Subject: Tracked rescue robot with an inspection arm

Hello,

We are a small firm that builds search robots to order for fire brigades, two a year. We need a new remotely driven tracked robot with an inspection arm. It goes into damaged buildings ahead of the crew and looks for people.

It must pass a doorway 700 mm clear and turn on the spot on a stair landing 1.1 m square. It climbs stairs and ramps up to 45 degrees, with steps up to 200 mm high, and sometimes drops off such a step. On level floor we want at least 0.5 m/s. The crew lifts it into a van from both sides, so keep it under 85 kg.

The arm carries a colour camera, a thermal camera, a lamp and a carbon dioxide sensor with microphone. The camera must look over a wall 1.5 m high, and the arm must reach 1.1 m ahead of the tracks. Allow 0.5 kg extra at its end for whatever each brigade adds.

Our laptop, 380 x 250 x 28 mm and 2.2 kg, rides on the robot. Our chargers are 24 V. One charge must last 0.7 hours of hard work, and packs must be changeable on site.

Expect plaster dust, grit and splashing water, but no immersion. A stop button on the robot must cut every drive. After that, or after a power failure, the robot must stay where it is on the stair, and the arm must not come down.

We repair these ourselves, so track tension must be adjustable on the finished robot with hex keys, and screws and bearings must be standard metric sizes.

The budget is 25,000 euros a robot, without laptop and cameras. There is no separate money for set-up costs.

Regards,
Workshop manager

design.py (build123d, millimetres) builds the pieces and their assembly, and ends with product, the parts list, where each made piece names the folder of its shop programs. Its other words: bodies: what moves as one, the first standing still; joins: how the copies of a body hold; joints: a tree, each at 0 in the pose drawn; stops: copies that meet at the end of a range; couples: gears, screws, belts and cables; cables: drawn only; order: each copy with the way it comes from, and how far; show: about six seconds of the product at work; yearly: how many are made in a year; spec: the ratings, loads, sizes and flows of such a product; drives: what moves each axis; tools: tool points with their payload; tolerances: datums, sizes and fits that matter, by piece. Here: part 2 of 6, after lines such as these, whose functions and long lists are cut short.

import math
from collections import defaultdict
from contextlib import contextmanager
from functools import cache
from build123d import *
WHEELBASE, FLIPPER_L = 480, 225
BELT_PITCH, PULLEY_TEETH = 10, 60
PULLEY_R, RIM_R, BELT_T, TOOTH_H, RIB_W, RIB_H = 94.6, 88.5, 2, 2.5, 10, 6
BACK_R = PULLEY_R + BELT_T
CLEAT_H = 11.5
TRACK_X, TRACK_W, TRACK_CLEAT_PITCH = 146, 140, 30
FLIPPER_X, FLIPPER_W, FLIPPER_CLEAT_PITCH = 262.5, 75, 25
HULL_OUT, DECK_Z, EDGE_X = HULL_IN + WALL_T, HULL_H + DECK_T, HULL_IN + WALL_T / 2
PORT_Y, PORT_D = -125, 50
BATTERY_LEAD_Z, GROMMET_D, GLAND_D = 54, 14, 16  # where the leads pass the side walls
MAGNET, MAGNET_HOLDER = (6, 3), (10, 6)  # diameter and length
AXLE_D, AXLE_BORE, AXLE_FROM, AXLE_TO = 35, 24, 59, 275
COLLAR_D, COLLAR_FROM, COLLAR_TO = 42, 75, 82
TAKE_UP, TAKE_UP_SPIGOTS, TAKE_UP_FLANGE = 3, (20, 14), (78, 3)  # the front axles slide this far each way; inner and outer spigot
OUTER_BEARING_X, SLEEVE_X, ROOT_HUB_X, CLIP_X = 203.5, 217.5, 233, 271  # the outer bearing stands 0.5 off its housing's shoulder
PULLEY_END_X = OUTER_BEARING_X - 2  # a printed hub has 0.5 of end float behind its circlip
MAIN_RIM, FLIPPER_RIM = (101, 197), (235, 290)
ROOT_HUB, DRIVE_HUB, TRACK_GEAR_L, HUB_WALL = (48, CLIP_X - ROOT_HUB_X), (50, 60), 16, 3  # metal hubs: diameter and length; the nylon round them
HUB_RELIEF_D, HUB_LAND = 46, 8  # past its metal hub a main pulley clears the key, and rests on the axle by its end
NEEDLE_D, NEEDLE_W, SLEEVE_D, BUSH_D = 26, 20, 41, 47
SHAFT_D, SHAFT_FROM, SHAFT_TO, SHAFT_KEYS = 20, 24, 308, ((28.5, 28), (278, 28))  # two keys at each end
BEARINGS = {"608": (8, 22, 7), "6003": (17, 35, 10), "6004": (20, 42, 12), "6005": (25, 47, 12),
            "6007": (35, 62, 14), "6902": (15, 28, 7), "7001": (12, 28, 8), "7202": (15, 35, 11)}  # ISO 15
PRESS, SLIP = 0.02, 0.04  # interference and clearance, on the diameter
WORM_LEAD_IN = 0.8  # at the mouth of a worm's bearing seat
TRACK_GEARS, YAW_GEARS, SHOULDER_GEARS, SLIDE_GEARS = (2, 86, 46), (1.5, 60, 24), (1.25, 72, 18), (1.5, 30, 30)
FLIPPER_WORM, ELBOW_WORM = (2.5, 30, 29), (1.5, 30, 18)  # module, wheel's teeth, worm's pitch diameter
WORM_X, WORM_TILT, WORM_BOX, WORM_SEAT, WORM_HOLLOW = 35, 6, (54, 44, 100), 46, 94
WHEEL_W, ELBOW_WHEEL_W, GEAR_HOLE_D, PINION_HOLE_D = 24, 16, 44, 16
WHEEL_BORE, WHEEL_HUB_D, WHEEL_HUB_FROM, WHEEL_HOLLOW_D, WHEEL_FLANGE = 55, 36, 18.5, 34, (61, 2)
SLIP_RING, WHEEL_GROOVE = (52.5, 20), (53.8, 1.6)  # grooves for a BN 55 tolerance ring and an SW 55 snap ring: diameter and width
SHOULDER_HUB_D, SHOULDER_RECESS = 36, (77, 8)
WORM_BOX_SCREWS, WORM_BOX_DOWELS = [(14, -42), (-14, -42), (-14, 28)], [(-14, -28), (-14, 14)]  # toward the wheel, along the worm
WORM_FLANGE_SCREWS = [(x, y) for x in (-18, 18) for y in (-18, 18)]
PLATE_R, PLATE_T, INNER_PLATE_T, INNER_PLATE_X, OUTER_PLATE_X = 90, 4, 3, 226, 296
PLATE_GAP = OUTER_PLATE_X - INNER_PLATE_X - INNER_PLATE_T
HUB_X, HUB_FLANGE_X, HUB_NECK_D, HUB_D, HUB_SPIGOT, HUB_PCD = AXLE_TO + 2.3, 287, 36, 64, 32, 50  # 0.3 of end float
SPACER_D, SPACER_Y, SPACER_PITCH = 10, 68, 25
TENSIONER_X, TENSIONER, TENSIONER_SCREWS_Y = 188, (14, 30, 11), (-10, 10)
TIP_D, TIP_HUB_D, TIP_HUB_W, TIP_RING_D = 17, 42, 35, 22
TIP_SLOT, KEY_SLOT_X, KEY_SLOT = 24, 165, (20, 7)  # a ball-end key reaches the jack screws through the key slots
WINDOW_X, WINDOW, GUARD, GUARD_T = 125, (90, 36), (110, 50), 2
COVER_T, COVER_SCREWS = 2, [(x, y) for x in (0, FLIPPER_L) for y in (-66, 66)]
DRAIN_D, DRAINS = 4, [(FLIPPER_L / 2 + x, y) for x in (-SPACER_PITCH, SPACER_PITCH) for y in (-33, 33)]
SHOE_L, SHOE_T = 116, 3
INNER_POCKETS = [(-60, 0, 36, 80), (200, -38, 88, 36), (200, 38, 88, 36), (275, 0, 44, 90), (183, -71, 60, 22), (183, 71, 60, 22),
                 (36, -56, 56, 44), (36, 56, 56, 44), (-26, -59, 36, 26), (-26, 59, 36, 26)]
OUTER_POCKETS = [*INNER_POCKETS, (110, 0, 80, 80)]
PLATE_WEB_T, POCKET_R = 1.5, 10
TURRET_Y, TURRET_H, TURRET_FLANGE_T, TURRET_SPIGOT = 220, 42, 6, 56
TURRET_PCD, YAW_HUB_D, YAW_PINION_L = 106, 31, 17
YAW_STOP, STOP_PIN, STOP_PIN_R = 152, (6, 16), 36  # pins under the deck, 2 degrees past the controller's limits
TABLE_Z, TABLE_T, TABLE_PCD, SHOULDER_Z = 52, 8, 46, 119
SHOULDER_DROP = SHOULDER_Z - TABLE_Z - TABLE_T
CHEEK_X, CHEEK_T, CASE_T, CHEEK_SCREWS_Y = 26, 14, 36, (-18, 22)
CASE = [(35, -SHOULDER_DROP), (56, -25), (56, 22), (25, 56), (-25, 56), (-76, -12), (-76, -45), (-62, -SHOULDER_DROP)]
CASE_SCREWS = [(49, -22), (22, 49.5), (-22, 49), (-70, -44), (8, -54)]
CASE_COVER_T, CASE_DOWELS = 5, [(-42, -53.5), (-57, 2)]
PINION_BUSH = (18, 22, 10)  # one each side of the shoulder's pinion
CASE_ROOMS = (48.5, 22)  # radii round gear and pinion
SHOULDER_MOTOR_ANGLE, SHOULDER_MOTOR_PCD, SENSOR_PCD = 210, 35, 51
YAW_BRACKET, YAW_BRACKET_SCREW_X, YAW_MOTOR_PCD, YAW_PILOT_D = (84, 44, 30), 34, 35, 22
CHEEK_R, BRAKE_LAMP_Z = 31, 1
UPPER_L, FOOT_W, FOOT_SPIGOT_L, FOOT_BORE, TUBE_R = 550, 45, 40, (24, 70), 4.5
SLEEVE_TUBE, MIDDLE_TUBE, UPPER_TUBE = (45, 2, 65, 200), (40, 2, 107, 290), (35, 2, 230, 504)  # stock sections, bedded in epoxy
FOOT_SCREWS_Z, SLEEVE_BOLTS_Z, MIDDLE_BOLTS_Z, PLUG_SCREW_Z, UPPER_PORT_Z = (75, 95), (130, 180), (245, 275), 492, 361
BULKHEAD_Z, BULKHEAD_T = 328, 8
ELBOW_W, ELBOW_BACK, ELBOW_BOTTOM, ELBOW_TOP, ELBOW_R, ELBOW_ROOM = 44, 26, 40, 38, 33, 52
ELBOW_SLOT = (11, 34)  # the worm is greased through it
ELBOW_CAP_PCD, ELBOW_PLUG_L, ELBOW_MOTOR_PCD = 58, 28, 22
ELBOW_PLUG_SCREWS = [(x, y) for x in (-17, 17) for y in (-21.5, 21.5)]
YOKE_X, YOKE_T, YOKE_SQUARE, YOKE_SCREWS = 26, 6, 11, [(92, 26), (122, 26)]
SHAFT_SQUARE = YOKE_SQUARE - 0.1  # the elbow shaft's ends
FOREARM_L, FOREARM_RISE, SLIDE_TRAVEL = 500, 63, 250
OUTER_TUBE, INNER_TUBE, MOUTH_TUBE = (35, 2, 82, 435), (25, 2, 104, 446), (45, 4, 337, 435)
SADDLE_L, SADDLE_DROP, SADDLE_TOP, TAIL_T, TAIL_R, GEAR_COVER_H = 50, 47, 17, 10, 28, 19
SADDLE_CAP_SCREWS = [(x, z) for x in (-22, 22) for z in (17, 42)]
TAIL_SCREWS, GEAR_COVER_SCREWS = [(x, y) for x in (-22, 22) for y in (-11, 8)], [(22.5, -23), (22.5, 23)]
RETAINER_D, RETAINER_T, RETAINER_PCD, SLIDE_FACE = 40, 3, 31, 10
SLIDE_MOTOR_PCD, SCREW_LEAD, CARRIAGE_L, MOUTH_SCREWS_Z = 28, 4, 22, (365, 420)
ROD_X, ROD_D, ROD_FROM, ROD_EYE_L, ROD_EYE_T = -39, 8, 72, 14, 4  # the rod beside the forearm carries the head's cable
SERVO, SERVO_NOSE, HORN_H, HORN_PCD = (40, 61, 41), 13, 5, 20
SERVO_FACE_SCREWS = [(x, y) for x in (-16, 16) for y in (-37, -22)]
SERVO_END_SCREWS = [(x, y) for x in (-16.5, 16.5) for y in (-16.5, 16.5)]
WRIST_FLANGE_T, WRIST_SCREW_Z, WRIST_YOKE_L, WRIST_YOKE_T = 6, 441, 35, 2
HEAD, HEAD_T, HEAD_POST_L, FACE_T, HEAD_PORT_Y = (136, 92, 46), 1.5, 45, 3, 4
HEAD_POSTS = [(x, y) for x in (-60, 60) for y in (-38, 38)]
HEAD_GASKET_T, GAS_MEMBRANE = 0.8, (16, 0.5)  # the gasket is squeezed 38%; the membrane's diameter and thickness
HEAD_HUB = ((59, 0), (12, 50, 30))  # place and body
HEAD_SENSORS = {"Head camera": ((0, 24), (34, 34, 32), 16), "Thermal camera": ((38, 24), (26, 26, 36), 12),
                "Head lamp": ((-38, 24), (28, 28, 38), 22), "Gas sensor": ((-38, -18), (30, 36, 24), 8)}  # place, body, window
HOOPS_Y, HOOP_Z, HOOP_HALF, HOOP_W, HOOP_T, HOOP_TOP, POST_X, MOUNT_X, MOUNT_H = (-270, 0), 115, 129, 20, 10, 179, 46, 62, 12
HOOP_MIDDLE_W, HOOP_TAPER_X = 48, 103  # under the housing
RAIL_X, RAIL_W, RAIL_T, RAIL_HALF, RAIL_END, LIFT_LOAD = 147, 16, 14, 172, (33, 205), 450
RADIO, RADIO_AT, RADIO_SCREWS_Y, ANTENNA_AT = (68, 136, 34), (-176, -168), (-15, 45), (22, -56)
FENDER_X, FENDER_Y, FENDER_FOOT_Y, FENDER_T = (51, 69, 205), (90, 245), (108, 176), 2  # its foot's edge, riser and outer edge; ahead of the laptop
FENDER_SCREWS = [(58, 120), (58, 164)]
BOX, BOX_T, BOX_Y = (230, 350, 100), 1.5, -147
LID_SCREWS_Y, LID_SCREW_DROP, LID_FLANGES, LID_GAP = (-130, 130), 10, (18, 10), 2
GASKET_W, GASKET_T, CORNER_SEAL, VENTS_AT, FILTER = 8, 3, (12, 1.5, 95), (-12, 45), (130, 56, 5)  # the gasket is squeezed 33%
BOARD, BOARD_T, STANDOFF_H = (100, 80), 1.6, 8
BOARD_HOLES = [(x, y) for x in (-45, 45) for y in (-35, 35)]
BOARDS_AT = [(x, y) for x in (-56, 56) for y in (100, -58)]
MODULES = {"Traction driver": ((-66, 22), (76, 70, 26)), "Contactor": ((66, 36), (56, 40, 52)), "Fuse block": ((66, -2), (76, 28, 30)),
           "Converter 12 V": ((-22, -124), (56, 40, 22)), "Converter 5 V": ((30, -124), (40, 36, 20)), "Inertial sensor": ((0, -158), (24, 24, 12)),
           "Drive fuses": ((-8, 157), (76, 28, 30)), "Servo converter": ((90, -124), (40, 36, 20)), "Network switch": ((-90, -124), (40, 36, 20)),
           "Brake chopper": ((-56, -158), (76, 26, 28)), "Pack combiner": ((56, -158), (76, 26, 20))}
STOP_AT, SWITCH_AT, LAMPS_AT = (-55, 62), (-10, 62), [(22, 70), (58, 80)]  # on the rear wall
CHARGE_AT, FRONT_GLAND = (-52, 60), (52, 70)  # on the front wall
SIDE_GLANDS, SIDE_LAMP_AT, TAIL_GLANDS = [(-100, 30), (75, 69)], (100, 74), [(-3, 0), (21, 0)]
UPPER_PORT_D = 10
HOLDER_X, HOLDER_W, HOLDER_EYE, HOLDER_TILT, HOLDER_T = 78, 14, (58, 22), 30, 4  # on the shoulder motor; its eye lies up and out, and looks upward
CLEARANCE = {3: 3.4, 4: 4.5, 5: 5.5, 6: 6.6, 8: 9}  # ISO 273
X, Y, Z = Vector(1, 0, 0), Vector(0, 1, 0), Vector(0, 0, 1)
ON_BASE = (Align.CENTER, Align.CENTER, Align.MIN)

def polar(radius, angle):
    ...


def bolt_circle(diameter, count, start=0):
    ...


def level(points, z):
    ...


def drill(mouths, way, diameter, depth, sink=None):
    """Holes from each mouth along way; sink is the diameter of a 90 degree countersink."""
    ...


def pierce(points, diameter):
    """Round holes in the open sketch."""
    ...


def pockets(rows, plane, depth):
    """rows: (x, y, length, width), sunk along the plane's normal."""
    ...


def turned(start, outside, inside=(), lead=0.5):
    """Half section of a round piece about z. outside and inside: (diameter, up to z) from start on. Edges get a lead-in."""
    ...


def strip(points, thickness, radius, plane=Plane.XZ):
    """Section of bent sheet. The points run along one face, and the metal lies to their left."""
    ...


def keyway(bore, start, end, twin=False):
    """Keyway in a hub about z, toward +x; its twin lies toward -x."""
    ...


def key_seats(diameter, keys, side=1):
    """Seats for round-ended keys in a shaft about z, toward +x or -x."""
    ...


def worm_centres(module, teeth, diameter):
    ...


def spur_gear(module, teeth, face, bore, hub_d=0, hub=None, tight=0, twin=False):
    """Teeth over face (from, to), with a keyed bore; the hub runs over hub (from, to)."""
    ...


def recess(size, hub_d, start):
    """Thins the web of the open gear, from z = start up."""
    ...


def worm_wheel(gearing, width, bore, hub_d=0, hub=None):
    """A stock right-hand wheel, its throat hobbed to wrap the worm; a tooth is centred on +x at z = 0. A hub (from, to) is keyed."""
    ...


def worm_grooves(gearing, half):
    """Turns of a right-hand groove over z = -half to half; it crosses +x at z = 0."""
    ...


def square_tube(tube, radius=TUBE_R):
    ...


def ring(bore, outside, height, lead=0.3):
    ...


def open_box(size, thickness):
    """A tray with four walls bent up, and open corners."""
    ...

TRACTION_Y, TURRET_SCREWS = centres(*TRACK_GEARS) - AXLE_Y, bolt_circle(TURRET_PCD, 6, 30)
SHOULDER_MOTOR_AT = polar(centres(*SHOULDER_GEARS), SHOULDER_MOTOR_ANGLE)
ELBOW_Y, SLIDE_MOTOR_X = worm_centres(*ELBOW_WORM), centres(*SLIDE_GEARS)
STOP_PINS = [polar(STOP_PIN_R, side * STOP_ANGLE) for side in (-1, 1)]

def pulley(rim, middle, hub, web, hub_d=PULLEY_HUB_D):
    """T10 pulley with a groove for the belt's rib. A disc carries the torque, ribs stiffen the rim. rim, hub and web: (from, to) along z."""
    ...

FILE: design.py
def main_pulley(start, metal_hub):
    """Bonded over its metal hub, which takes the key."""
    across, length = metal_hub
    with BuildPart() as wheel:
        add(pulley(MAIN_RIM, TRACK_X, (start, PULLEY_END_X), (MAIN_RIM[0] + 4, MAIN_RIM[1] - 4), across + 2 * HUB_WALL))
        for diameter, to in ((across + 0.2, start + length), (HUB_RELIEF_D, PULLEY_END_X - HUB_LAND), (AXLE_D + 0.2, PULLEY_END_X)):
            drill([(0, 0, start)], Z, diameter, to - start, sink=diameter + 1.6)
    return wheel.part


@cache
def make_drive_pulley():
    return main_pulley(COLLAR_TO + TRACK_GEAR_L, DRIVE_HUB)


@cache
def make_front_pulley():
    return main_pulley(COLLAR_TO, ROOT_HUB)


@cache
def make_root_pulley():
    hub = (ROOT_HUB_X + 2, CLIP_X - 2)
    with BuildPart() as wheel:
        add(pulley(FLIPPER_RIM, FLIPPER_X, hub, (hub[0] + 2, FLIPPER_RIM[1] - 12), ROOT_HUB[0] + 2 * HUB_WALL))
        drill([(0, 0, hub[0])], Z, ROOT_HUB[0] + 0.2, hub[1] - hub[0])
    return wheel.part


def keyed_hub(across, length):
    with BuildPart() as hub:
        revolve(turned(0, [(across, length)], [(AXLE_D + SLIP, length)]), Axis.Z)
        keyway(AXLE_D, 0, length)
    return hub.part


@cache
def make_drive_hub():
    """Bonded into the drive pulley."""
    return keyed_hub(*DRIVE_HUB)


@cache
def make_root_hub():
    """Bonded into a root pulley, and into the front pulley that drives one."""
    return keyed_hub(*ROOT_HUB)


@cache
def make_tip_pulley():
    hub, rim = (-TIP_HUB_W / 2, TIP_HUB_W / 2), [x - FLIPPER_X for x in FLIPPER_RIM]
    with BuildPart() as wheel:
        add(pulley(rim, 0, hub, (hub[0] + 1, hub[1] - 1)))
        drill([(0, 0, hub[0])], Z, TIP_HUB_D + 0.2, TIP_HUB_W)
    return wheel.part


@cache
def make_tip_hub():
    """Bonded into the tip pulley, with the seats of its two bearings."""
    _, seat, width = BEARINGS["6003"]
    half = TIP_HUB_W / 2
    with BuildPart() as hub:
        revolve(turned(-half, [(TIP_HUB_D, half)], [(seat - PRESS, width - half), (30, half - width), (seat - PRESS, half)], 0.4), Axis.Z)
    return hub.part


def belt(span, width):
    """T10 belt round (0, 0) and (span, 0)."""
    with BuildPart() as band:
        with BuildSketch():
            with Locations((span / 2, 0)):
                SlotCenterToCenter(span, 2 * BACK_R)
                SlotCenterToCenter(span, 2 * PULLEY_R, mode=Mode.SUBTRACT)
            for side in (0, 180):
                with Locations(Pos(span / 2, 0) * Rot(0, 0, side) * Pos(0, TOOTH_H / 2 - PULLEY_R)):
                    with GridLocations(BELT_PITCH, 0, int(span / BELT_PITCH) - 5, 1):
                        Trapezoid(5.3, TOOTH_H, 70)
        extrude(amount=width / 2, both=True)
        with BuildSketch():
            with Locations((span / 2, 0)):
                SlotCenterToCenter(span, 2 * PULLEY_R + BELT_T)
                SlotCenterToCenter(span, 2 * (PULLEY_R - RIB_H), mode=Mode.SUBTRACT)
        extrude(amount=RIB_W / 2, both=True)
    return band.part


def cleat_outline(base, top):
    return [(-base / 2, 0), (base / 2, 0), (top / 2, CLEAT_H), (-top / 2, CLEAT_H)]


TRACK_CLEAT, FLIPPER_CLEAT = (cleat_outline(11, 7), TRACK_W), (cleat_outline(16, 12), FLIPPER_W / 2)


def cleat(outline, length):
    with BuildPart() as bar:
        with BuildSketch():
            Polygon(*outline, align=None)
        extrude(amount=length / 2, both=True)
    return bar.part


@cache
def make_track_cleat():
    return cleat(*TRACK_CLEAT)


@cache
def make_flipper_cleat():
    return cleat(*FLIPPER_CLEAT)


# ======== Flipper drives
WHEEL_CLIP_X = WORM_X - 7


@cache
def make_flipper_shaft():
    with BuildPart() as shaft:
        revolve(turned(SHAFT_FROM, [(SHAFT_D - 0.01, WHEEL_CLIP_X - 1.3), (19, WHEEL_CLIP_X), (SHAFT_D - 0.01, SHAFT_TO)]), Axis.Z)  # groove: DIN 471
        for side in (-1, 1):
            key_seats(SHAFT_D, SHAFT_KEYS, side)
        drill([(0, 0, SHAFT_TO)], -Z, 8, 20)
        drill([(0, 0, SHAFT_FROM)], Z, MAGNET[0] + 0.1, MAGNET[1])
    return shaft.part


WHEEL_FROM, WHEEL_TO = WORM_X - WHEEL_W / 2, WORM_X + WHEEL_W / 2
WHEEL_HUB_GROOVES = [(WHEEL_GROOVE[0], WHEEL_FROM - WHEEL_GROOVE[1], WHEEL_FROM), (SLIP_RING[0], WORM_X - SLIP_RING[1] / 2, WORM_X + SLIP_RING[1] / 2)]


@cache
def make_wheel_hub():
    """The flipper's slip clutch: keyed to the shaft, it holds the worm wheel by a tolerance ring that lets go at 180 N m."""
    end = AXLE_FROM - 2
    outside = [(WHEEL_BORE - 2 * SLIP, WHEEL_TO), (WHEEL_FLANGE[0], WHEEL_TO + WHEEL_FLANGE[1]), (WHEEL_HUB_D, end)]
    with BuildPart() as hub:
        revolve(turned(WHEEL_HUB_FROM, outside, [(WHEEL_HOLLOW_D, WHEEL_CLIP_X), (SHAFT_D, end)]), Axis.Z)
        for floor, start, stop in WHEEL_HUB_GROOVES:
            revolve(turned(start, [(WHEEL_BORE, stop)], [(floor, stop)], 0), Axis.Z, mode=Mode.SUBTRACT)
        keyway(SHAFT_D, WHEEL_CLIP_X, end, twin=True)
    return hub.part


@cache
def make_flipper_wheel():
    with BuildPart() as wheel:
        add(worm_wheel(FLIPPER_WORM, WHEEL_W, WHEEL_BORE))
        for side in (-1, 1):
            drill([(0, 0, side * WHEEL_W / 2)], -side * Z, WHEEL_BORE, 1, sink=WHEEL_BORE + 2)
    return wheel.part


FLIPPER_THREAD_HALF, ELBOW_THREAD_HALF = 18 + TAKE_UP, 14
WORM_BORE_L, WORM_KEYWAY_L = 32, 26


@cache
def make_flipper_worm():
    module, _, diameter = FLIPPER_WORM
    journal, width = BEARINGS["7202"][0] + PRESS, BEARINGS["7202"][2]
    half, neck = FLIPPER_THREAD_HALF, WORM_SEAT - width
    with BuildPart() as worm:
        revolve(turned(-WORM_SEAT, [(journal, -neck), (19, -half), (diameter + 2 * module, half), (19, neck), (journal, WORM_SEAT)]), Axis.Z)
        drill([(0, 0, WORM_SEAT)], -Z, 8, WORM_BORE_L)
        keyway(8, WORM_SEAT - WORM_KEYWAY_L, WORM_SEAT)
        for groove in worm_grooves(FLIPPER_WORM, half):
            add(groove, mode=Mode.SUBTRACT)
    return worm.part


@cache
def make_worm_housing():
    """The worm and its two bearings slide in as one; the motor's pilot shuts them in."""
    width, height, length = WORM_BOX
    seat = BEARINGS["7202"][1] + SLIP / 2
    with BuildPart() as housing:
        Box(*WORM_BOX)
        drill([(0, 0, length / 2)], -Z, seat, length / 2 + WORM_SEAT, sink=seat + 2 * WORM_LEAD_IN)
        drill([(0, 0, -length / 2)], Z, 25, length)
        drill([(-width / 2, worm_centres(*FLIPPER_WORM), 0)], X, WORM_HOLLOW, width)
        drill(level(WORM_FLANGE_SCREWS, length / 2), -Z, 4, 12)
        for side in (-1, 1):
            drill([(side * width / 2, y, z) for y, z in WORM_BOX_SCREWS], -side * X, 5, 11)
            drill([(side * width / 2, y, z) for y, z in WORM_BOX_DOWELS], -side * X, 6, 10)
    return housing.part


# ======== Flippers
SPACER_SCREWS = [(FLIPPER_L / 2 + k * SPACER_PITCH, y) for y in (-SPACER_Y, SPACER_Y) for k in (-1, 0, 1)]
TENSIONER_SCREWS = [(TENSIONER_X, y) for y in TENSIONER_SCREWS_Y]


def flipper_plate(root_hole, thickness):
    with BuildPart() as plate:
        with BuildSketch():
            with Locations((FLIPPER_L / 2, 0)):
                SlotCenterToCenter(FLIPPER_L, 2 * PLATE_R)
            pierce([(0, 0)], root_hole)
            pierce(SPACER_SCREWS, CLEARANCE[5])
            pierce(TENSIONER_SCREWS, CLEARANCE[4])
            with Locations((FLIPPER_L - 1, 0)):  # back for fitting the belt, forward for tension
                SlotCenterToCenter(TIP_SLOT, CLEARANCE[8], mode=Mode.SUBTRACT)
        extrude(amount=thickness)
    return plate.part


@cache
def make_inner_plate():
    with BuildPart() as plate:
        add(flipper_plate(BUSH_D, INNER_PLATE_T))
        with BuildSketch():
            with Locations((WINDOW_X, 0)):
                RectangleRounded(*WINDOW, 6)
        extrude(amount=INNER_PLATE_T, mode=Mode.SUBTRACT)
        pockets(INNER_POCKETS, Plane.XY.offset(PLATE_WEB_T), INNER_PLATE_T)
    return plate.part


@cache
def make_pulley_guard():
    """Black, behind the inner plate's window; it keeps fingers from the pulleys."""
    with BuildPart() as guard:
        with BuildSketch():
            with Locations((WINDOW_X, 0)):
                RectangleRounded(*GUARD, 6)
            with Locations((KEY_SLOT_X, 0)):
                SlotOverall(*KEY_SLOT, mode=Mode.SUBTRACT)
        extrude(amount=GUARD_T)
    return guard.part


@cache
def make_outer_plate():
    with BuildPart() as plate:
        add(flipper_plate(HUB_SPIGOT + 0.2, PLATE_T))
        drill(level(bolt_circle(HUB_PCD, 6, 30), 0), Z, CLEARANCE[6], PLATE_T)
        drill(level(DRAINS, 0), Z, DRAIN_D, PLATE_T)
        pockets(OUTER_POCKETS, Plane.XY, PLATE_T - PLATE_WEB_T)
        with BuildSketch():
            with Locations((KEY_SLOT_X, 0)):
                SlotOverall(*KEY_SLOT)
        extrude(amount=PLATE_T, mode=Mode.SUBTRACT)
    return plate.part


@cache
def make_front_outer_plate():
    with BuildPart() as plate:
        add(make_outer_plate())
        drill(level(COVER_SCREWS, 0), Z, 4, PLATE_T)
    return plate.part


@cache
def make_flipper_cover():
    with BuildPart() as cover:
        with BuildSketch():
            with Locations((FLIPPER_L / 2, 0)):
                SlotCenterToCenter(FLIPPER_L, 2 * PLATE_R)
            pierce([(0, 0)], HUB_D + 4)
            pierce(COVER_SCREWS, CLEARANCE[4])
            pierce(SPACER_SCREWS, 11)
            with Locations((126, 0)):
                RectangleRounded(152, 72, 20, mode=Mode.SUBTRACT)
            with Locations((FLIPPER_L + 4, 0)):
                SlotCenterToCenter(TIP_SLOT, 18, mode=Mode.SUBTRACT)
        extrude(amount=COVER_T)
    return cover.part


@cache
def make_flipper_hub():
    """0.02 tight on its shaft, so that it never rocks on its keys; a long screw in the shaft's end draws it on."""
    with BuildPart() as hub:
        revolve(turned(HUB_X, [(HUB_NECK_D, HUB_FLANGE_X), (HUB_D, OUTER_PLATE_X), (HUB_SPIGOT, SHAFT_TO)], [(SHAFT_D - 0.01 - PRESS, SHAFT_TO)]), Axis.Z)
        keyway(SHAFT_D, HUB_X, SHAFT_TO, twin=True)
        drill(level(bolt_circle(HUB_PCD, 6, 30), HUB_FLANGE_X), Z, 6, OUTER_PLATE_X - HUB_FLANGE_X)
    return hub.part


@cache
def make_end_washer():
    return ring(CLEARANCE[8], 28, 3, 0)


@cache
def make_flipper_bush():
    with BuildPart() as bush:
        revolve(turned(-7, [(BUSH_D + 0.05, 0), (56, 2)], [(SLEEVE_D, 2)]), Axis.Z)
    return bush.part


@cache
def make_flipper_spacer():
    with BuildPart() as spacer:
        Cylinder(SPACER_D / 2, PLATE_GAP)
        for side in (-1, 1):
            drill([(0, 0, side * PLATE_GAP / 2)], -side * Z, 5, 13)
    return spacer.part


@cache
def make_belt_shoe():
    """Threaded on three spacers; it carries a flipper's belt clear of the plates' edges. y is out from the flipper's middle line."""
    top, floor, half, width = PULLEY_R - TOOTH_H - 0.1, PULLEY_R - RIB_H - 0.5, SHOE_L / 2, PLATE_GAP - 0.4
    foot = SPACER_PITCH + SPACER_D / 2
    with BuildPart() as shoe:
        with BuildSketch():
            Polygon((-half, top - SHOE_T), (half, top - SHOE_T), (half, top - 1.5), (half - 10, top), (10 - half, top), (-half, top - 1.5), align=None)
        extrude(amount=width / 2, both=True)
        with Locations((0, top - SHOE_T, 0)):
            Box(SHOE_L, SHOE_T + 1, RIB_W + 1 + 2 * SHOE_T, align=(Align.CENTER, Align.MAX, Align.CENTER))
        for z, bottom, reach in ((0, SPACER_Y, foot + 1), *((side * (width - SHOE_T) / 2, SPACER_Y - SPACER_D, foot + 3) for side in (-1, 1))):
            with BuildSketch(Plane.XY.offset(z)):
                Polygon((-reach, bottom), (reach, bottom), (half - 4, top - SHOE_T), (4 - half, top - SHOE_T), align=None)
            extrude(amount=SHOE_T / 2, both=True)
        with Locations((0, floor, 0)):
            Box(SHOE_L, RIB_H, RIB_W + 1, align=(Align.CENTER, Align.MIN, Align.CENTER), mode=Mode.SUBTRACT)
        drill([(k * SPACER_PITCH, SPACER_Y, -width / 2) for k in (-1, 0, 1)], Z, SPACER_D + 0.3, width)
    return shoe.part


@cache
def make_tensioner():
    with BuildPart() as block:
        Box(*TENSIONER)
        drill([(0, y, -TENSIONER[2] / 2) for y in TENSIONER_SCREWS_Y], Z, 4, TENSIONER[2])
        drill([(-TENSIONER[0] / 2, 0, 0)], X, 5, TENSIONER[0])
    return block.part


@cache
def make_tip_ring():
    """The axle's end screw clamps it between plate and bearing; the jack screw bears on it."""
    return ring(TIP_D + SLIP, TIP_RING_D, (PLATE_GAP - TIP_HUB_W) / 2)


@cache
def make_tip_axle():
    half, collar = PLATE_GAP / 2 - 0.3, TIP_HUB_W / 2 - BEARINGS["6003"][2]
    with BuildPart() as axle:
        revolve(turned(-half, [(TIP_D, -collar), (21, collar), (TIP_D, half)]), Axis.Z)
        for side in (-1, 1):
            drill([(0, 0, side * half)], -side * Z, 8, 19)
    return axle.part


# ======== Turret and shoulder
@cache
def make_turret_housing():
    """One bearing is pressed in from each end, against the shoulder between them."""
    _, seat, width = BEARINGS["6005"]
    inside = [(seat - PRESS, width), (40, TURRET_H - width), (seat - PRESS, TURRET_H)]
    with BuildPart() as housing:
        revolve(turned(-5, [(TURRET_SPIGOT - SLIP, 0), (128, TURRET_FLANGE_T), (64, TURRET_H)], inside), Axis.Z)
        drill(level(TURRET_SCREWS, 0), Z, CLEARANCE[6], TURRET_FLANGE_T)
        drill(level(STOP_PINS, 0), Z, STOP_PIN[0], TURRET_FLANGE_T)
    return housing.part


@cache
def make_inner_spacer():
    """Takes the end screw's pull from one inner ring to the other, past the balls."""
    bore, _, width = BEARINGS["6005"]
    return ring(bore + SLIP, YAW_HUB_D, TURRET_H - 2 * width, 0.5)


YAW_GEAR_Z = -24


@cache
def make_turret_shaft():
    with BuildPart() as shaft:
        revolve(turned(YAW_GEAR_Z + 0.5, [(SHAFT_D - 0.01, 0.5), (BEARINGS["6005"][0], TURRET_H), (31, TURRET_H + 2), (64, TABLE_Z)]), Axis.Z)
        key_seats(SHAFT_D, [(YAW_GEAR_Z + 2, 18)])
        drill([(0, 0, YAW_GEAR_Z + 0.5)], Z, 8, 20)
        drill(level(bolt_circle(TABLE_PCD, 4, 45), TABLE_Z), -Z, 6, TABLE_Z - TURRET_H - 2)
    return shaft.part


@cache
def make_yaw_gear():
    module, teeth, _ = YAW_GEARS
    with BuildPart() as gear:
        add(spur_gear(module, teeth, (0, 12), SHAFT_D, YAW_HUB_D, (0, -YAW_GEAR_Z)))
        drill([(-STOP_PIN_R, 0, 0)], Z, STOP_PIN[0], 12)
    return gear.part


@cache
def make_yaw_pinion():
    module, _, teeth = YAW_GEARS
    return spur_gear(module, teeth, (0, 13), 12, 24, (0, YAW_PINION_L))


@cache
def make_yaw_bracket():
    """Hangs under the deck; z = 0 is the motor's face."""
    width, length, height = YAW_BRACKET
    with BuildPart() as bracket:
        Box(*YAW_BRACKET, align=ON_BASE)
        with Locations((0, 0, 8)):
            Box(52, length, height, align=ON_BASE, mode=Mode.SUBTRACT)
        drill([(0, 0, 0)], Z, YAW_PILOT_D, 8)
        drill(level(bolt_circle(YAW_MOTOR_PCD, 4, 45), 0), Z, CLEARANCE[4], 8)
        drill([(x, -10, height) for x in (-YAW_BRACKET_SCREW_X, YAW_BRACKET_SCREW_X)], -Z, 5, 15)
    return bracket.part


CHEEK_SCREWS = [(side * (CHEEK_X + CHEEK_T / 2), y) for side in (-1, 1) for y in CHEEK_SCREWS_Y]


@cache
def make_turntable():
    with BuildPart() as table:
        with BuildSketch():
            RectangleRounded(2 * (CHEEK_X + CHEEK_T + 4), 76, 8)
            pierce(bolt_circle(TABLE_PCD, 4, 45) + CHEEK_SCREWS, CLEARANCE[6])
        extrude(amount=TABLE_T)
    return table.part


@cache
def make_gear_case():
    """x is the arm's reach, y up; z runs in from the open side."""
    _, seat, width = BEARINGS["6004"]
    room, motor = CASE_T - CHEEK_T, SHOULDER_MOTOR_AT
    screws = [(motor[0] + x, motor[1] + y) for x, y in bolt_circle(SHOULDER_MOTOR_PCD, 4, 45)]
    with BuildPart() as case:
        with BuildSketch() as outline:
            Polygon(*CASE, align=None)
            fillet(outline.vertices(), 5)
        extrude(amount=CASE_T)
        with BuildSketch():
            Circle(CASE_ROOMS[0])
            with Locations(motor):
                Circle(CASE_ROOMS[1])
        extrude(amount=room, mode=Mode.SUBTRACT)
        drill([(0, 0, room)], Z, seat - PRESS, width)
        drill([(0, 0, room)], Z, 35, CHEEK_T)
        drill([(*motor, room)], Z, PINION_BUSH[1], CHEEK_T)
        drill(level(screws, room), Z, CLEARANCE[4], CHEEK_T)
        drill(level(screws, room), Z, 8, 5)
        drill(level(CASE_SCREWS, 0), Z, 3, 9)
        drill(level(CASE_DOWELS, 0), Z, 4, 9)
        drill([(y, -SHOULDER_DROP, room + CHEEK_T / 2) for y in CHEEK_SCREWS_Y], Y, 6, 16)
    return case.part


@cache
def make_case_cover():
    with BuildPart() as cover:
        with BuildSketch() as outline:
            Polygon(*CASE, align=None)
            fillet(outline.vertices(), 5)
            pierce(CASE_SCREWS, CLEARANCE[3])
            pierce(CASE_DOWELS, 4)
            pierce([SHOULDER_MOTOR_AT], PINION_BUSH[1])
        extrude(amount=CASE_COVER_T)
    return cover.part


@cache
def make_cheek():
    _, seat, width = BEARINGS["6004"]
    with BuildPart() as cheek:
        with BuildSketch() as outline:
            Polygon((-25, -SHOULDER_DROP), (CHEEK_R, -SHOULDER_DROP), (CHEEK_R, 13), (13, CHEEK_R), (-13, CHEEK_R), (-CHEEK_R, 13), (-CHEEK_R, -6), (-25, -16), align=None)
            fillet(outline.vertices().filter_by(lambda v: v.Y > -SHOULDER_DROP + 1), 12)
            pierce([(0, 0)], 35)
            pierce(bolt_circle(SENSOR_PCD, 2, 90), 3)
        extrude(amount=CHEEK_T)
        drill([(0, 0, CHEEK_T)], -Z, seat - PRESS, width)
        drill([(y, -SHOULDER_DROP, CHEEK_T / 2) for y in CHEEK_SCREWS_Y], Y, 6, 16)
    return cheek.part


BEARING_OUT = CHEEK_X + CHEEK_T
SHOULDER_GEAR_L = 17
SHOULDER_KEYS = ((-BEARING_OUT - SHOULDER_GEAR_L + 0.5, 16), (-18, 36))


@cache
def make_shoulder_shaft():
    left = -BEARING_OUT - SHOULDER_GEAR_L
    with BuildPart() as shaft:
        rows = [(SHAFT_D, left - 1.3), (19, left), (SHAFT_D, BEARING_OUT), (19, BEARING_OUT + 1.3), (SHAFT_D, BEARING_OUT + 4)]  # grooves: DIN 471
        revolve(turned(left - 3.5, rows), Axis.Z)
        for side in (-1, 1):
            key_seats(SHAFT_D, SHOULDER_KEYS, side)
        drill([(0, 0, BEARING_OUT + 4)], -Z, MAGNET[0] + 0.1, MAGNET[1])
    return shaft.part


@cache
def make_shoulder_ring():
    return ring(SHAFT_D + 0.1, 26, BEARING_OUT - BEARINGS["6004"][2] - FOOT_W / 2)


@cache
def make_shoulder_gear():
    module, teeth, _ = SHOULDER_GEARS
    with BuildPart() as gear:
        add(spur_gear(module, teeth, (0, SHOULDER_GEAR_L - 1), SHAFT_D, 27, (0, SHOULDER_GEAR_L), tight=-SLIP / 2, twin=True))
        recess(SHOULDER_RECESS, SHOULDER_HUB_D, 0)
        drill(level(bolt_circle(57, 6, 30), 0), Z, 18, SHOULDER_GEAR_L)
    return gear.part


@cache
def make_shoulder_pinion():
    """Runs in two bushes, so that the gearhead's shaft carries torque only."""
    module, _, teeth = SHOULDER_GEARS
    bore, _, length = PINION_BUSH
    return spur_gear(module, teeth, (0.5, SHOULDER_GEAR_L - 0.5), 10, bore - SLIP, (3 - length, SHOULDER_GEAR_L + length))


# ======== Upper arm and elbow
@cache
def make_arm_foot():
    """x runs up the arm, z along the shoulder's axis. The spigot is milled 0.2 under the measured tube."""
    side, wall, start, _ = SLEEVE_TUBE
    spigot = side - 2 * wall - 0.2
    with BuildPart() as foot:
        with BuildSketch():
            Circle(FOOT_W / 2)
            Rectangle(start, FOOT_W, align=(Align.MIN, Align.CENTER))
        extrude(amount=FOOT_W / 2, both=True)
        with BuildSketch(Plane.YZ.offset(start)):
            RectangleRounded(spigot, spigot, 3)
        extrude(amount=FOOT_SPIGOT_L)
        drill([(0, 0, -FOOT_W / 2)], Z, SHAFT_D, FOOT_W)
        keyway(SHAFT_D, -FOOT_W / 2, FOOT_W / 2, twin=True)
        drill([(start + FOOT_SPIGOT_L, 0, 0)], -X, *FOOT_BORE)
        for up in (-1, 1):
            drill([(x, 0, up * spigot / 2) for x in FOOT_SCREWS_Z], -up * Z, 5, 12)
    return foot.part


def cross_holes(tube, heights, way, diameter):
    drill([Vector(0, 0, z) - way * tube[0] / 2 for z in heights], way, diameter, tube[0])

@cache
def make_arm_sleeve():
    with BuildPart() as tube:
        add(square_tube(SLEEVE_TUBE))
        cross_holes(SLEEVE_TUBE, FOOT_SCREWS_Z, X, CLEARANCE[5])
        cross_holes(SLEEVE_TUBE, SLEEVE_BOLTS_Z, Y, CLEARANCE[5])
    return tube.part


@cache
def make_middle_tube():
    with BuildPart() as tube:
        add(square_tube(MIDDLE_TUBE))
        cross_holes(MIDDLE_TUBE, SLEEVE_BOLTS_Z + MIDDLE_BOLTS_Z, Y, CLEARANCE[5])
    return tube.part


BULKHEAD_WAYS = [Y, -X, -Y]  # the conduit lies on the fourth face


@cache
def make_upper_tube():
    with BuildPart() as tube:
        add(square_tube(UPPER_TUBE))
        cross_holes(UPPER_TUBE, MIDDLE_BOLTS_Z, Y, CLEARANCE[5])
        for way in (X, Y):
            cross_holes(UPPER_TUBE, [PLUG_SCREW_Z], way, CLEARANCE[4])
        for way in BULKHEAD_WAYS:
            drill([way * UPPER_TUBE[0] / 2 + Z * BULKHEAD_Z], -way, CLEARANCE[4], UPPER_TUBE[1])
        drill([(UPPER_TUBE[0] / 2, 0, UPPER_PORT_Z)], -X, UPPER_PORT_D, UPPER_TUBE[1])
    return tube.part


@cache
def make_tube_bulkhead():
    """Shuts the room of the elbow's motor from below."""
    side = UPPER_TUBE[0] - 2 * UPPER_TUBE[1] - 0.2
    with BuildPart() as bulkhead:
        with BuildSketch():
            RectangleRounded(side, side, 3)
        extrude(amount=BULKHEAD_T / 2, both=True)
        for way in BULKHEAD_WAYS:
            drill([way * side / 2], -way, 4, 10)
    return bulkhead.part


def tube_spacer(tube):
    """Stands inside a tube round a bolt, which then clamps solid metal; it is faced to the measured tube."""
    return ring(CLEARANCE[5], 10, tube[0] - 2 * tube[1] - 0.04, 0)


@cache
def make_middle_spacer():
    return tube_spacer(MIDDLE_TUBE)


@cache
def make_upper_spacer():
    return tube_spacer(UPPER_TUBE)


ELBOW_FLANGE_T = UPPER_L - ELBOW_BOTTOM - UPPER_TUBE[3]


@cache
def make_elbow_plug():
    """z = 0 is the face that carries the elbow housing."""
    spigot, motor = UPPER_TUBE[0] - 2 * UPPER_TUBE[1] - 0.2, bolt_circle(ELBOW_MOTOR_PCD, 4, 45)
    with BuildPart() as plug:
        with BuildSketch():
            RectangleRounded(ELBOW_W, 2 * ELBOW_BACK, 3)
            pierce(ELBOW_PLUG_SCREWS, CLEARANCE[4])
        extrude(amount=-ELBOW_FLANGE_T)
        with BuildSketch():
            RectangleRounded(spigot, spigot, 3)
        extrude(amount=-ELBOW_PLUG_L)
        drill([(0, 0, 0)], -Z, 14, ELBOW_PLUG_L)
        drill([(0, 0, 0)], -Z, 20, 1)
        drill(level(motor, 0), -Z, CLEARANCE[3], ELBOW_PLUG_L)
        drill(level(motor, 0), -Z, 6, 7)
        for way in (X, Y):
            drill([Vector(0, 0, PLUG_SCREW_Z - UPPER_L + ELBOW_BOTTOM) - way * spigot / 2], way, 4, spigot)
    return plug.part


ELBOW_WORM_TOP, ELBOW_HUB_HALF, ELBOW_LEAD_X = 32, 12, 10.5


@cache
def make_elbow_housing():
    """z is the worm's axis; the wheel's axis runs along x at y = ELBOW_Y."""
    half, worm_seat = ELBOW_W / 2, BEARINGS["7001"][1] + SLIP / 2  # the worm's bearings slide in, and the plug shuts them in
    _, seat, width = BEARINGS["6902"]
    with BuildPart() as housing:
        with BuildSketch(Plane.YZ) as outline:
            Polygon((-ELBOW_BACK, -ELBOW_BOTTOM), (ELBOW_Y + 8, -ELBOW_BOTTOM), (ELBOW_Y + ELBOW_R, -22), (ELBOW_Y + ELBOW_R, ELBOW_TOP), (-ELBOW_BACK, ELBOW_TOP), align=None)
            front, back = outline.vertices().group_by(Axis.Y)[-1].sort_by(Axis.X, reverse=True)
            fillet(front, ELBOW_R - 2)
            fillet(outline.vertices().sort_by_distance(back)[0], 16)
        extrude(amount=half, both=True)
        drill([(0, 0, -ELBOW_BOTTOM)], Z, worm_seat, ELBOW_BOTTOM + ELBOW_WORM_TOP, sink=worm_seat + 2 * WORM_LEAD_IN)
        drill([(0, 0, ELBOW_WORM_TOP)], Z, 20, 1)
        for diameter, depth in ((ELBOW_ROOM, half + ELBOW_HUB_HALF + 1), (seat - PRESS, half + ELBOW_HUB_HALF + 1 + width), (22, ELBOW_W)):
            drill([(-half, ELBOW_Y, 0)], X, diameter, depth)
        drill([(-half, ELBOW_Y + y, z) for y, z in bolt_circle(ELBOW_CAP_PCD, 3)], X, 3, 8)
        drill(level(ELBOW_PLUG_SCREWS, -ELBOW_BOTTOM), Z, 4, 10)
        drill([(ELBOW_LEAD_X, ELBOW_Y, -ELBOW_BOTTOM)], Z, 4.5, ELBOW_BOTTOM - 20)
        with BuildSketch(Plane.XZ.offset(ELBOW_BACK)):
            SlotOverall(*ELBOW_SLOT[::-1], rotation=90)
        extrude(amount=-ELBOW_BACK, mode=Mode.SUBTRACT)
    return housing.part


@cache
def make_elbow_cap():
    """z = 0 lies on the housing."""
    _, seat, width = BEARINGS["6902"]
    depth = ELBOW_W / 2 - ELBOW_HUB_HALF - 1
    with BuildPart() as cap:
        revolve(turned(-3, [(2 * ELBOW_R, 0), (ELBOW_ROOM - SLIP, depth)], [(22, depth - width), (seat - PRESS, depth)], 0.4), Axis.Z)
        drill(level(bolt_circle(ELBOW_CAP_PCD, 3), -3), Z, CLEARANCE[3], 3, sink=6.8)
    return cap.part


LOWER_JOURNAL, UPPER_JOURNAL = BEARINGS["7001"][0] + PRESS, BEARINGS["7001"][0] - SLIP / 2


@cache
def make_elbow_worm():
    """Its lower bearing is pressed on at the bench. The upper one can't pass the wheel, so it waits in the housing and the worm slides into it."""
    module, _, diameter = ELBOW_WORM
    width = BEARINGS["7001"][2]
    half, tail = ELBOW_THREAD_HALF, 4 - ELBOW_BOTTOM - ELBOW_PLUG_L
    rows = [(11.5, -ELBOW_BOTTOM), (LOWER_JOURNAL, width - ELBOW_BOTTOM), (14, -half), (diameter + 2 * module, half), (14, ELBOW_WORM_TOP - width), (UPPER_JOURNAL, ELBOW_WORM_TOP)]
    with BuildPart() as worm:
        revolve(turned(tail, rows, lead=0.3), Axis.Z)
        drill([(0, 0, tail)], Z, 6, 15)
        keyway(6, tail, tail + 9)
        for groove in worm_grooves(ELBOW_WORM, half):
            add(groove, mode=Mode.SUBTRACT)
    return worm.part


@cache
def make_elbow_wheel():
    return worm_wheel(ELBOW_WORM, ELBOW_WHEEL_W, 15, 26, (-ELBOW_HUB_HALF, ELBOW_HUB_HALF))


ELBOW_SHAFT_HALF, ELBOW_KEY = YOKE_X + YOKE_T - 0.5, (-10, 20)


@cache
def make_elbow_shaft():
    with BuildPart() as shaft:
        revolve(turned(-ELBOW_SHAFT_HALF, [(15, ELBOW_SHAFT_HALF)]), Axis.Z)
        key_seats(15, [ELBOW_KEY])
        for side in (-1, 1):
            with BuildSketch(Plane.XY.offset(side * YOKE_X)):
                Circle(10)
                Rectangle(SHAFT_SQUARE, SHAFT_SQUARE, mode=Mode.SUBTRACT)
            extrude(amount=side * YOKE_T, mode=Mode.SUBTRACT)
            drill([(0, 0, side * ELBOW_SHAFT_HALF)], -side * Z, 5, 13)
    return shaft.part


@cache
def make_yoke_plate():
    with BuildPart() as plate:
        with BuildSketch() as outline:
            Polygon((-19, -19), (14, -19), (70, 17), (132, 17), (132, 35), (86, 35), (-19, 17), align=None)
            fillet(outline.vertices().filter_by(lambda v: v.X < 80), 15)
            fillet(outline.vertices().group_by(Axis.X)[-1], 6)
            Rectangle(YOKE_SQUARE, YOKE_SQUARE, mode=Mode.SUBTRACT)
            pierce(YOKE_SCREWS, CLEARANCE[6])
        extrude(amount=YOKE_T)
    return plate.part


# ======== Forearm and slide
SADDLE_Z = OUTER_TUBE[2]


@cache
def make_saddle():
    """A split clamp for the outer tube, between the yoke plates."""
    side = OUTER_TUBE[0]
    with BuildPart() as saddle:
        with Locations((0, -SADDLE_DROP, 0)):
            Box(2 * YOKE_X, SADDLE_DROP + SADDLE_TOP, SADDLE_L, align=(Align.CENTER, Align.MIN, Align.MIN))
        Box(side + 0.2, side, SADDLE_L, align=ON_BASE, mode=Mode.SUBTRACT)
        drill([(0, -33, 0)], Z, 20, SADDLE_L)
        drill([(x, SADDLE_TOP, z) for x, z in SADDLE_CAP_SCREWS], -Y, 4, 11)
        drill(level(TAIL_SCREWS, 0), Z, 4, 10)
        for way in (-1, 1):
            drill([(way * YOKE_X, y - FOREARM_RISE, z - SADDLE_Z) for z, y in YOKE_SCREWS], -way * X, 6, 14)
    return saddle.part


@cache
def make_saddle_cap():
    with BuildPart() as cap:
        with BuildSketch():
            with Locations((0, SADDLE_L / 2 + 4)):
                RectangleRounded(2 * YOKE_X + 2, SADDLE_L - 4, 3)
            pierce(SADDLE_CAP_SCREWS, CLEARANCE[4])
        extrude(amount=4)
    return cap.part


def tail_outline():
    with BuildSketch() as outline:
        with Locations((SLIDE_MOTOR_X / 2, 0)):
            RectangleRounded(SLIDE_MOTOR_X + 2 * TAIL_R, 2 * TAIL_R, 14)
    return outline.sketch


RETAINER_SCREWS = bolt_circle(RETAINER_PCD, 3, 90)
SLIDE_MOTOR_SCREWS = [(SLIDE_MOTOR_X + x, y) for x, y in bolt_circle(SLIDE_MOTOR_PCD, 4, 45)]


@cache
def make_tail_plate():
    _, seat, width = BEARINGS["608"]
    with BuildPart() as plate:
        extrude(tail_outline(), amount=TAIL_T)
        drill([(0, 0, 0)], Z, seat - PRESS / 2, width)
        drill([(0, 0, 0), (SLIDE_MOTOR_X, 0, 0)], Z, 16, TAIL_T)
        drill(level(TAIL_SCREWS, 0), Z, CLEARANCE[4], TAIL_T, sink=9)
        drill(level(SLIDE_MOTOR_SCREWS, 0), Z, CLEARANCE[3], TAIL_T, sink=6.8)
        drill(level(GEAR_COVER_SCREWS, 0), Z, 4, TAIL_T)
        drill(level(RETAINER_SCREWS, 0), Z, 3, TAIL_T)
    return plate.part


@cache
def make_bearing_retainer():
    """Takes the lead screw's thrust from the bearing's outer ring."""
    with BuildPart() as plate:
        add(ring(17, RETAINER_D, RETAINER_T, 0))
        drill(level(RETAINER_SCREWS, 0), Z, CLEARANCE[3], RETAINER_T, sink=6.8)
    return plate.part


@cache
def make_slide_gear():
    module, teeth, _ = SLIDE_GEARS
    return spur_gear(module, teeth, (0, SLIDE_FACE), 8, tight=0.08)


@cache
def make_gear_cover():
    with BuildPart() as cover:
        extrude(tail_outline(), amount=GEAR_COVER_H)
        chamfer(cover.edges().group_by(Axis.Z)[0], 1.5)
        drill([(0, 0, GEAR_COVER_H), (SLIDE_MOTOR_X, 0, GEAR_COVER_H)], -Z, 51, GEAR_COVER_H - 2)
        drill(level(GEAR_COVER_SCREWS, 0), Z, CLEARANCE[4], GEAR_COVER_H)
    return cover.part


@cache
def make_outer_tube():
    with BuildPart() as tube:
        add(square_tube(OUTER_TUBE))
        cross_holes(OUTER_TUBE, MOUTH_SCREWS_Z, X, 4.2)
    return tube.part


@cache
def make_mouth_sleeve():
    with BuildPart() as tube:
        add(square_tube(MOUTH_TUBE, 3))
        cross_holes(MOUTH_TUBE, MOUTH_SCREWS_Z, X, 4)
    return tube.part


@cache
def make_rod_eye():
    """A collar behind the mouth sleeve, in which the cable rod slides; z = 0 is its rear face."""
    side = OUTER_TUBE[0] + 0.2
    with BuildPart() as eye:
        with BuildSketch():
            RectangleRounded(side + 2 * ROD_EYE_T, side + 2 * ROD_EYE_T, TUBE_R + ROD_EYE_T)
            SlotCenterPoint((ROD_X / 2, 0), (ROD_X, 0), ROD_D + 2 * ROD_EYE_T)
            RectangleRounded(side, side, TUBE_R, mode=Mode.SUBTRACT)
            pierce([(ROD_X, 0)], ROD_D + 0.6)
        extrude(amount=ROD_EYE_L)
    return eye.part


@cache
def make_cable_rod():
    with BuildPart() as rod:
        with Locations((0, 0, ROD_FROM)):
            Cylinder(ROD_D / 2, INNER_TUBE[3] - ROD_FROM, align=ON_BASE)
        drill([(0, 0, INNER_TUBE[3])], -Z, 4, 12)
    return rod.part


@cache
def make_slide_bush():
    start, mouth = INNER_TUBE[2] + SLIDE_TRAVEL, OUTER_TUBE[3]
    outside, inside = OUTER_TUBE[0] - 2 * OUTER_TUBE[1] - 0.2, INNER_TUBE[0] + 0.4
    with BuildPart() as bush:
        with BuildSketch(Plane.XY.offset(start)):
            RectangleRounded(outside, outside, 3)
        extrude(amount=mouth - start)
        with BuildSketch(Plane.XY.offset(mouth)):
            RectangleRounded(MOUTH_TUBE[0] - 4, MOUTH_TUBE[0] - 4, 3)
        extrude(amount=2)
        with BuildSketch(Plane.XY.offset(start)):
            RectangleRounded(inside, inside, 2)
        extrude(amount=mouth + 2 - start, mode=Mode.SUBTRACT)
        cross_holes(OUTER_TUBE, MOUTH_SCREWS_Z, X, 4.2)
    return bush.part


@cache
def make_inner_tube():
    with BuildPart() as tube:
        add(square_tube(INNER_TUBE, 2))
        for way in (X, Y):
            cross_holes(INNER_TUBE, [WRIST_SCREW_Z], way, CLEARANCE[3])
    return tube.part


INNER_SPIGOT = INNER_TUBE[0] - 2 * INNER_TUBE[1] - 0.2


@cache
def make_carriage():
    outside = OUTER_TUBE[0] - 2 * OUTER_TUBE[1] - 0.4
    with BuildPart() as carriage:
        with BuildSketch():
            RectangleRounded(outside, outside, 3)
        extrude(amount=CARRIAGE_L)
        with BuildSketch():
            RectangleRounded(INNER_SPIGOT, INNER_SPIGOT, 1)
        extrude(amount=CARRIAGE_L + 30)
        drill([(0, 0, 0)], Z, 16.1, CARRIAGE_L)
        drill([(0, 0, 0)], Z, 11, CARRIAGE_L + 30)
    return carriage.part


# ======== Wrist and head
@cache
def make_wrist_plug():
    with BuildPart() as plug:
        with BuildSketch() as flange:
            RectangleRounded(42, 42, 4)
            SlotCenterPoint((ROD_X / 2, 0), (ROD_X, 0), 14)
            fillet([flange.vertices().sort_by_distance((-21, y, 0))[0] for y in (-7, 7)], 6.5)
            pierce(SERVO_END_SCREWS, CLEARANCE[3])
            pierce([(ROD_X, 0)], CLEARANCE[4])
        extrude(amount=WRIST_FLANGE_T)
        with BuildSketch():
            RectangleRounded(INNER_SPIGOT, INNER_SPIGOT, 2)
        extrude(amount=-20)
        drill([(0, 0, WRIST_FLANGE_T)], -Z, 10, WRIST_FLANGE_T + 20)
        for way in (X, Y):
            drill([Vector(0, 0, WRIST_SCREW_Z - INNER_TUBE[3]) - way * INNER_SPIGOT / 2], way, 3, INNER_SPIGOT)
    return plug.part


HORN_SCREWS = bolt_circle(HORN_PCD, 4, 45)
WRIST_YOKE_HALF = SERVO[2] / 2 + HORN_H + WRIST_YOKE_T


@cache
def make_wrist_yoke():
    half = WRIST_YOKE_HALF
    with BuildPart() as yoke:
        extrude(strip([(half, -15), (half, WRIST_YOKE_L), (-half, WRIST_YOKE_L), (-half, -15)], WRIST_YOKE_T, WRIST_YOKE_T), amount=15, both=True)
        fillet(yoke.edges().filter_by(Axis.X).group_by(Axis.Z)[0], 12)
        drill([(-half, y, z) for y, z in HORN_SCREWS], X, CLEARANCE[3], 2 * half)
        drill(level(HORN_SCREWS, WRIST_YOKE_L), -Z, CLEARANCE[3], WRIST_YOKE_T)
    return yoke.part


PAN_SERVO = Plane(origin=(0, HEAD_T - HEAD[1] / 2, HEAD[2] / 2), x_dir=Z, z_dir=-Y)


def base_screws(place, size):
    """Two screws into the base of a bought unit."""
    return [(place[0], place[1] + side * (size[1] / 2 - 5)) for side in (-1, 1)]


@cache
def make_head_box():
    with BuildPart() as box:
        add(open_box(HEAD, HEAD_T))
        drill(level(HEAD_POSTS + base_screws(*HEAD_HUB) + [p for place, size, _ in HEAD_SENSORS.values() for p in base_screws(place, size)], 0), Z, CLEARANCE[3], HEAD_T)
        drill([PAN_SERVO.origin], -Y, 30, HEAD_T)
        drill([PAN_SERVO.from_local_coords(p) for p in SERVO_FACE_SCREWS], -Y, CLEARANCE[3], HEAD_T)
        drill([(-HEAD[0] / 2, HEAD_PORT_Y, HEAD[2] / 2)], X, GROMMET_D, HEAD_T)
    return box.part


@cache
def make_head_face():
    with BuildPart() as face:
        with BuildSketch():
            RectangleRounded(*HEAD[:2], 3)
            pierce(HEAD_POSTS, CLEARANCE[3])
            for place, _, window in HEAD_SENSORS.values():
                pierce([place], window + 1)
        extrude(amount=FACE_T)
    return face.part


@cache
def make_head_gasket():
    """Bonded behind the face; it lies on the walls' edges, and fits closely round lenses and posts."""
    with BuildPart() as gasket:
        with BuildSketch():
            RectangleRounded(*HEAD[:2], 3)
            pierce(HEAD_POSTS, 6.5)
            for place, _, window in HEAD_SENSORS.values():
                pierce([place], window)
        extrude(amount=HEAD_GASKET_T)
    return gasket.part


@cache
def make_head_bezel():
    with BuildPart() as bezel:
        with BuildSketch():
            RectangleRounded(*HEAD[:2], 3)
            RectangleRounded(HEAD[0] - 24, HEAD[1] - 14, 4, mode=Mode.SUBTRACT)
            pierce(HEAD_POSTS, CLEARANCE[3])
        extrude(amount=HEAD_T)
    return bezel.part


# ======== Rack, housing and mast
@cache
def make_rack_post():
    return ring(CLEARANCE[6], 20, HOOP_Z - DECK_Z, 0)


@cache
def make_rack_hoop():
    """Two people may lift the robot by the rails: 450 N at each bends one hoop with 66 MPa at its posts, and a rail with 58 in its middle."""
    lip, rise = RAIL_X + 12, HOOP_TOP - HOOP_Z - HOOP_T
    with BuildPart() as hoop:
        points = [(-lip, rise), (-HOOP_HALF, rise), (-HOOP_HALF, 0), (HOOP_HALF, 0), (HOOP_HALF, rise), (lip, rise)]
        extrude(strip(points, HOOP_T, 1.5 * HOOP_T), amount=HOOP_W / 2, both=True)
        with BuildSketch():
            edge = [(HOOP_TAPER_X, HOOP_W / 2), (MOUNT_X, HOOP_MIDDLE_W / 2), (-MOUNT_X, HOOP_MIDDLE_W / 2), (-HOOP_TAPER_X, HOOP_W / 2)]
            Polygon(*edge, *[(-x, -y) for x, y in edge], align=None)
        extrude(amount=HOOP_T)
        drill([(x, 0, 0) for x in (-POST_X, POST_X)], Z, CLEARANCE[6], HOOP_T)
        drill([(x, 0, 0) for x in (-MOUNT_X, MOUNT_X)], Z, 5, HOOP_T)
        drill([(x, 0, rise) for x in (-RAIL_X, RAIL_X)], Z, 5, HOOP_T)
    return hoop.part


RAIL_Y = sum(HOOPS_Y) / 2


@cache
def make_right_rail():
    """Guards the housing; its ends turn in toward -x."""
    with BuildPart() as rail:
        with BuildSketch() as outline:
            with BuildLine():
                Polyline((-RAIL_END[0], -RAIL_END[1]), (0, -RAIL_HALF), (0, RAIL_HALF), (-RAIL_END[0], RAIL_END[1]))
                offset(amount=RAIL_W / 2)
            make_face()
            pierce([(0, y - RAIL_Y) for y in HOOPS_Y], CLEARANCE[5])
        extrude(amount=RAIL_T)
    return rail.part


@cache
def make_left_rail():
    """The right rail turned round, with two tabs for the radio."""
    reach = RADIO_AT[0] + RAIL_X
    tabs = [(reach, RADIO_AT[1] - RAIL_Y + y) for y in RADIO_SCREWS_Y]
    with BuildPart() as rail:
        add(make_right_rail(), rotation=(0, 0, 180))
        with BuildSketch():
            for x, y in tabs:
                SlotCenterPoint((x / 2 - 1, y), (x, y), RAIL_W)
            pierce(tabs, CLEARANCE[4])
        extrude(amount=RAIL_T)
    return rail.part


@cache
def make_conduit_fender():
    """Roofs the right track where the trunk conduit's slack comes down, 7 over the cleats; z = 0 lies on the deck."""
    (foot, riser, edge), (back, front), rise = FENDER_X, FENDER_Y, HOOP_Z - DECK_Z
    with BuildPart() as fender:
        section = strip([(foot, 0), (riser, 0), (riser, rise), (edge, rise)], FENDER_T, FENDER_T, Plane.XZ.offset(-back))
        extrude(section, amount=front - back, dir=Y)
        fillet(fender.edges().filter_by(Axis.Z).group_by(Axis.X)[-1], 20)
        for start, end in ((back, FENDER_FOOT_Y[0]), (FENDER_FOOT_Y[1], front)):  # room for the deck's screw and the turret's flange
            with Locations((foot, start, 0)):
                Box(riser - foot, end - start, TURRET_FLANGE_T, align=Align.MIN, mode=Mode.SUBTRACT)
        drill(level(FENDER_SCREWS, 0), Z, CLEARANCE[5], FENDER_T)
    return fender.part


HOLDER_SCREW_Y, HOLDER_LUG = -27, 7
HOLDER_FACE = Plane(origin=(0, *HOLDER_EYE), x_dir=X, z_dir=(0, *polar(1, 90 - HOLDER_TILT)))


@cache
def make_conduit_holder():
    """A slit collar for the shoulder motor, with a plate on two cheeks for the gland that grips the trunk conduit."""
    half, high = 20, 18
    top, bottom = (tuple(HOLDER_FACE.from_local_coords((0, y)))[1:] for y in (high, -high))
    with BuildPart() as holder:
        with BuildSketch():
            Circle(half + HOLDER_T)
            Rectangle(2 * HOLDER_LUG, 5 - HOLDER_SCREW_Y, align=(Align.CENTER, Align.MAX))
        extrude(amount=HOLDER_W)
        for x in (-half - HOLDER_T, half):
            with BuildSketch(Plane.YZ.offset(x)):
                Polygon((0, 0), (top[0], 0), top, bottom, (0, HOLDER_W), align=None)
            extrude(amount=HOLDER_T)
        with BuildSketch(HOLDER_FACE):
            Rectangle(2 * (half + HOLDER_T), 2 * high)
            pierce([(0, 0)], 25.3)
        extrude(amount=-HOLDER_T)
        with BuildSketch():
            Circle(19)
            Rectangle(2, 5 - HOLDER_SCREW_Y, align=(Align.CENTER, Align.MAX))
        extrude(amount=HOLDER_W, mode=Mode.SUBTRACT)
        drill([(-HOLDER_LUG, HOLDER_SCREW_Y, HOLDER_W / 2)], X, CLEARANCE[3], 2 * HOLDER_LUG)
    return holder.part


MOUNTS = [(x, y - BOX_Y) for x in (-MOUNT_X, MOUNT_X) for y in HOOPS_Y]
STANDOFFS = [(bx + x, by + y) for bx, by in BOARDS_AT for x, y in BOARD_HOLES]


def on_wall(points, way):
    """Places on the housing's front (+Y), rear (-Y) or side walls: (along the wall, height)."""
    return [(way.X * BOX[0] / 2, a, z) if way.X else (a, way.Y * BOX[1] / 2, z) for a, z in points]


LID_SCREWS = [(y, BOX[2] - LID_SCREW_DROP) for y in LID_SCREWS_Y]
PANEL_PARTS = [("Stop button", [STOP_AT], -Y, 22), ("Power switch", [SWITCH_AT], -Y, 16), ("Signal lamp", LAMPS_AT, -Y, 8), ("Signal lamp", [SIDE_LAMP_AT], -X, 8),
               ("Large gland", [FRONT_GLAND], Y, 25), ("Gland", SIDE_GLANDS, -X, GLAND_D), ("Charge socket", [CHARGE_AT], Y, 16)]  # places, wall, thread


@cache
def make_housing():
    with BuildPart() as box:
        add(open_box(BOX, BOX_T))
        drill(level(MOUNTS, 0), Z, CLEARANCE[5], BOX_T)
        drill(level(STANDOFFS, 0), Z, 4.2, BOX_T)
        drill(level([p for module in MODULES.values() for p in base_screws(*module)], 0), Z, CLEARANCE[3], BOX_T)
        drill([(0, PORT_Y - BOX_Y, 0)], Z, PORT_D, BOX_T)
        for _, points, way, thread in PANEL_PARTS:
            drill(on_wall(points, way), -way, thread + 0.3, BOX_T)
        drill(on_wall(LID_SCREWS, X), -X, 5.4, BOX[0])
        with BuildSketch(Plane.YZ) as vents:
            with Locations(VENTS_AT):
                with GridLocations(12, 0, 10, 1):
                    SlotOverall(44, 4, rotation=90)
        extrude(vents.sketch, amount=BOX[0], both=True, mode=Mode.SUBTRACT)
    return box.part


@cache
def make_housing_lid():
    """Its four flanges lap over the walls; z = 0 is their top edge."""
    half_x, half_y = (size / 2 + 0.2 + BOX_T for size in BOX[:2])
    top = LID_GAP + BOX_T
    with BuildPart() as lid:
        for plane, half, run, flange in ((Plane.XZ, half_x, half_y, LID_FLANGES[0]), (Plane.YZ, half_y, half_x, LID_FLANGES[1])):
            extrude(strip([(half, -flange), (half, top), (-half, top), (-half, -flange)], BOX_T, BOX_T, plane), amount=run - 2 * BOX_T - 0.5, both=True)
        drill([(-half_x, y, -LID_SCREW_DROP) for y in LID_SCREWS_Y], X, CLEARANCE[4], 2 * half_x)
    return lid.part


@cache
def make_lid_gasket():
    with BuildPart() as gasket:
        with BuildSketch():
            RectangleRounded(BOX[0] - 0.6, BOX[1] - 0.6, 1)
            RectangleRounded(BOX[0] - 2 * GASKET_W, BOX[1] - 2 * GASKET_W, 3, mode=Mode.SUBTRACT)
        extrude(amount=GASKET_T)
    return gasket.part


@cache
def make_corner_seal():
    """An angle bonded inside a corner of the housing; the notch under it is the drain."""
    leg, wall, height = CORNER_SEAL
    with BuildPart() as angle:
        with BuildSketch():
            Polygon((0, 0), (leg, 0), (leg, wall), (wall, wall), (wall, leg), (0, leg), align=None)
        extrude(amount=height)
    return angle.part


@cache
def make_vent_filter():
    """Open-cell foam behind the vents."""
    with BuildPart() as pad:
        Box(*FILTER, align=ON_BASE)
    return pad.part


@cache
def make_driver_board():
    with BuildPart() as board:
        with BuildSketch():
            Rectangle(*BOARD)
            pierce(BOARD_HOLES, 3.2)
        extrude(amount=BOARD_T)
    return board.part
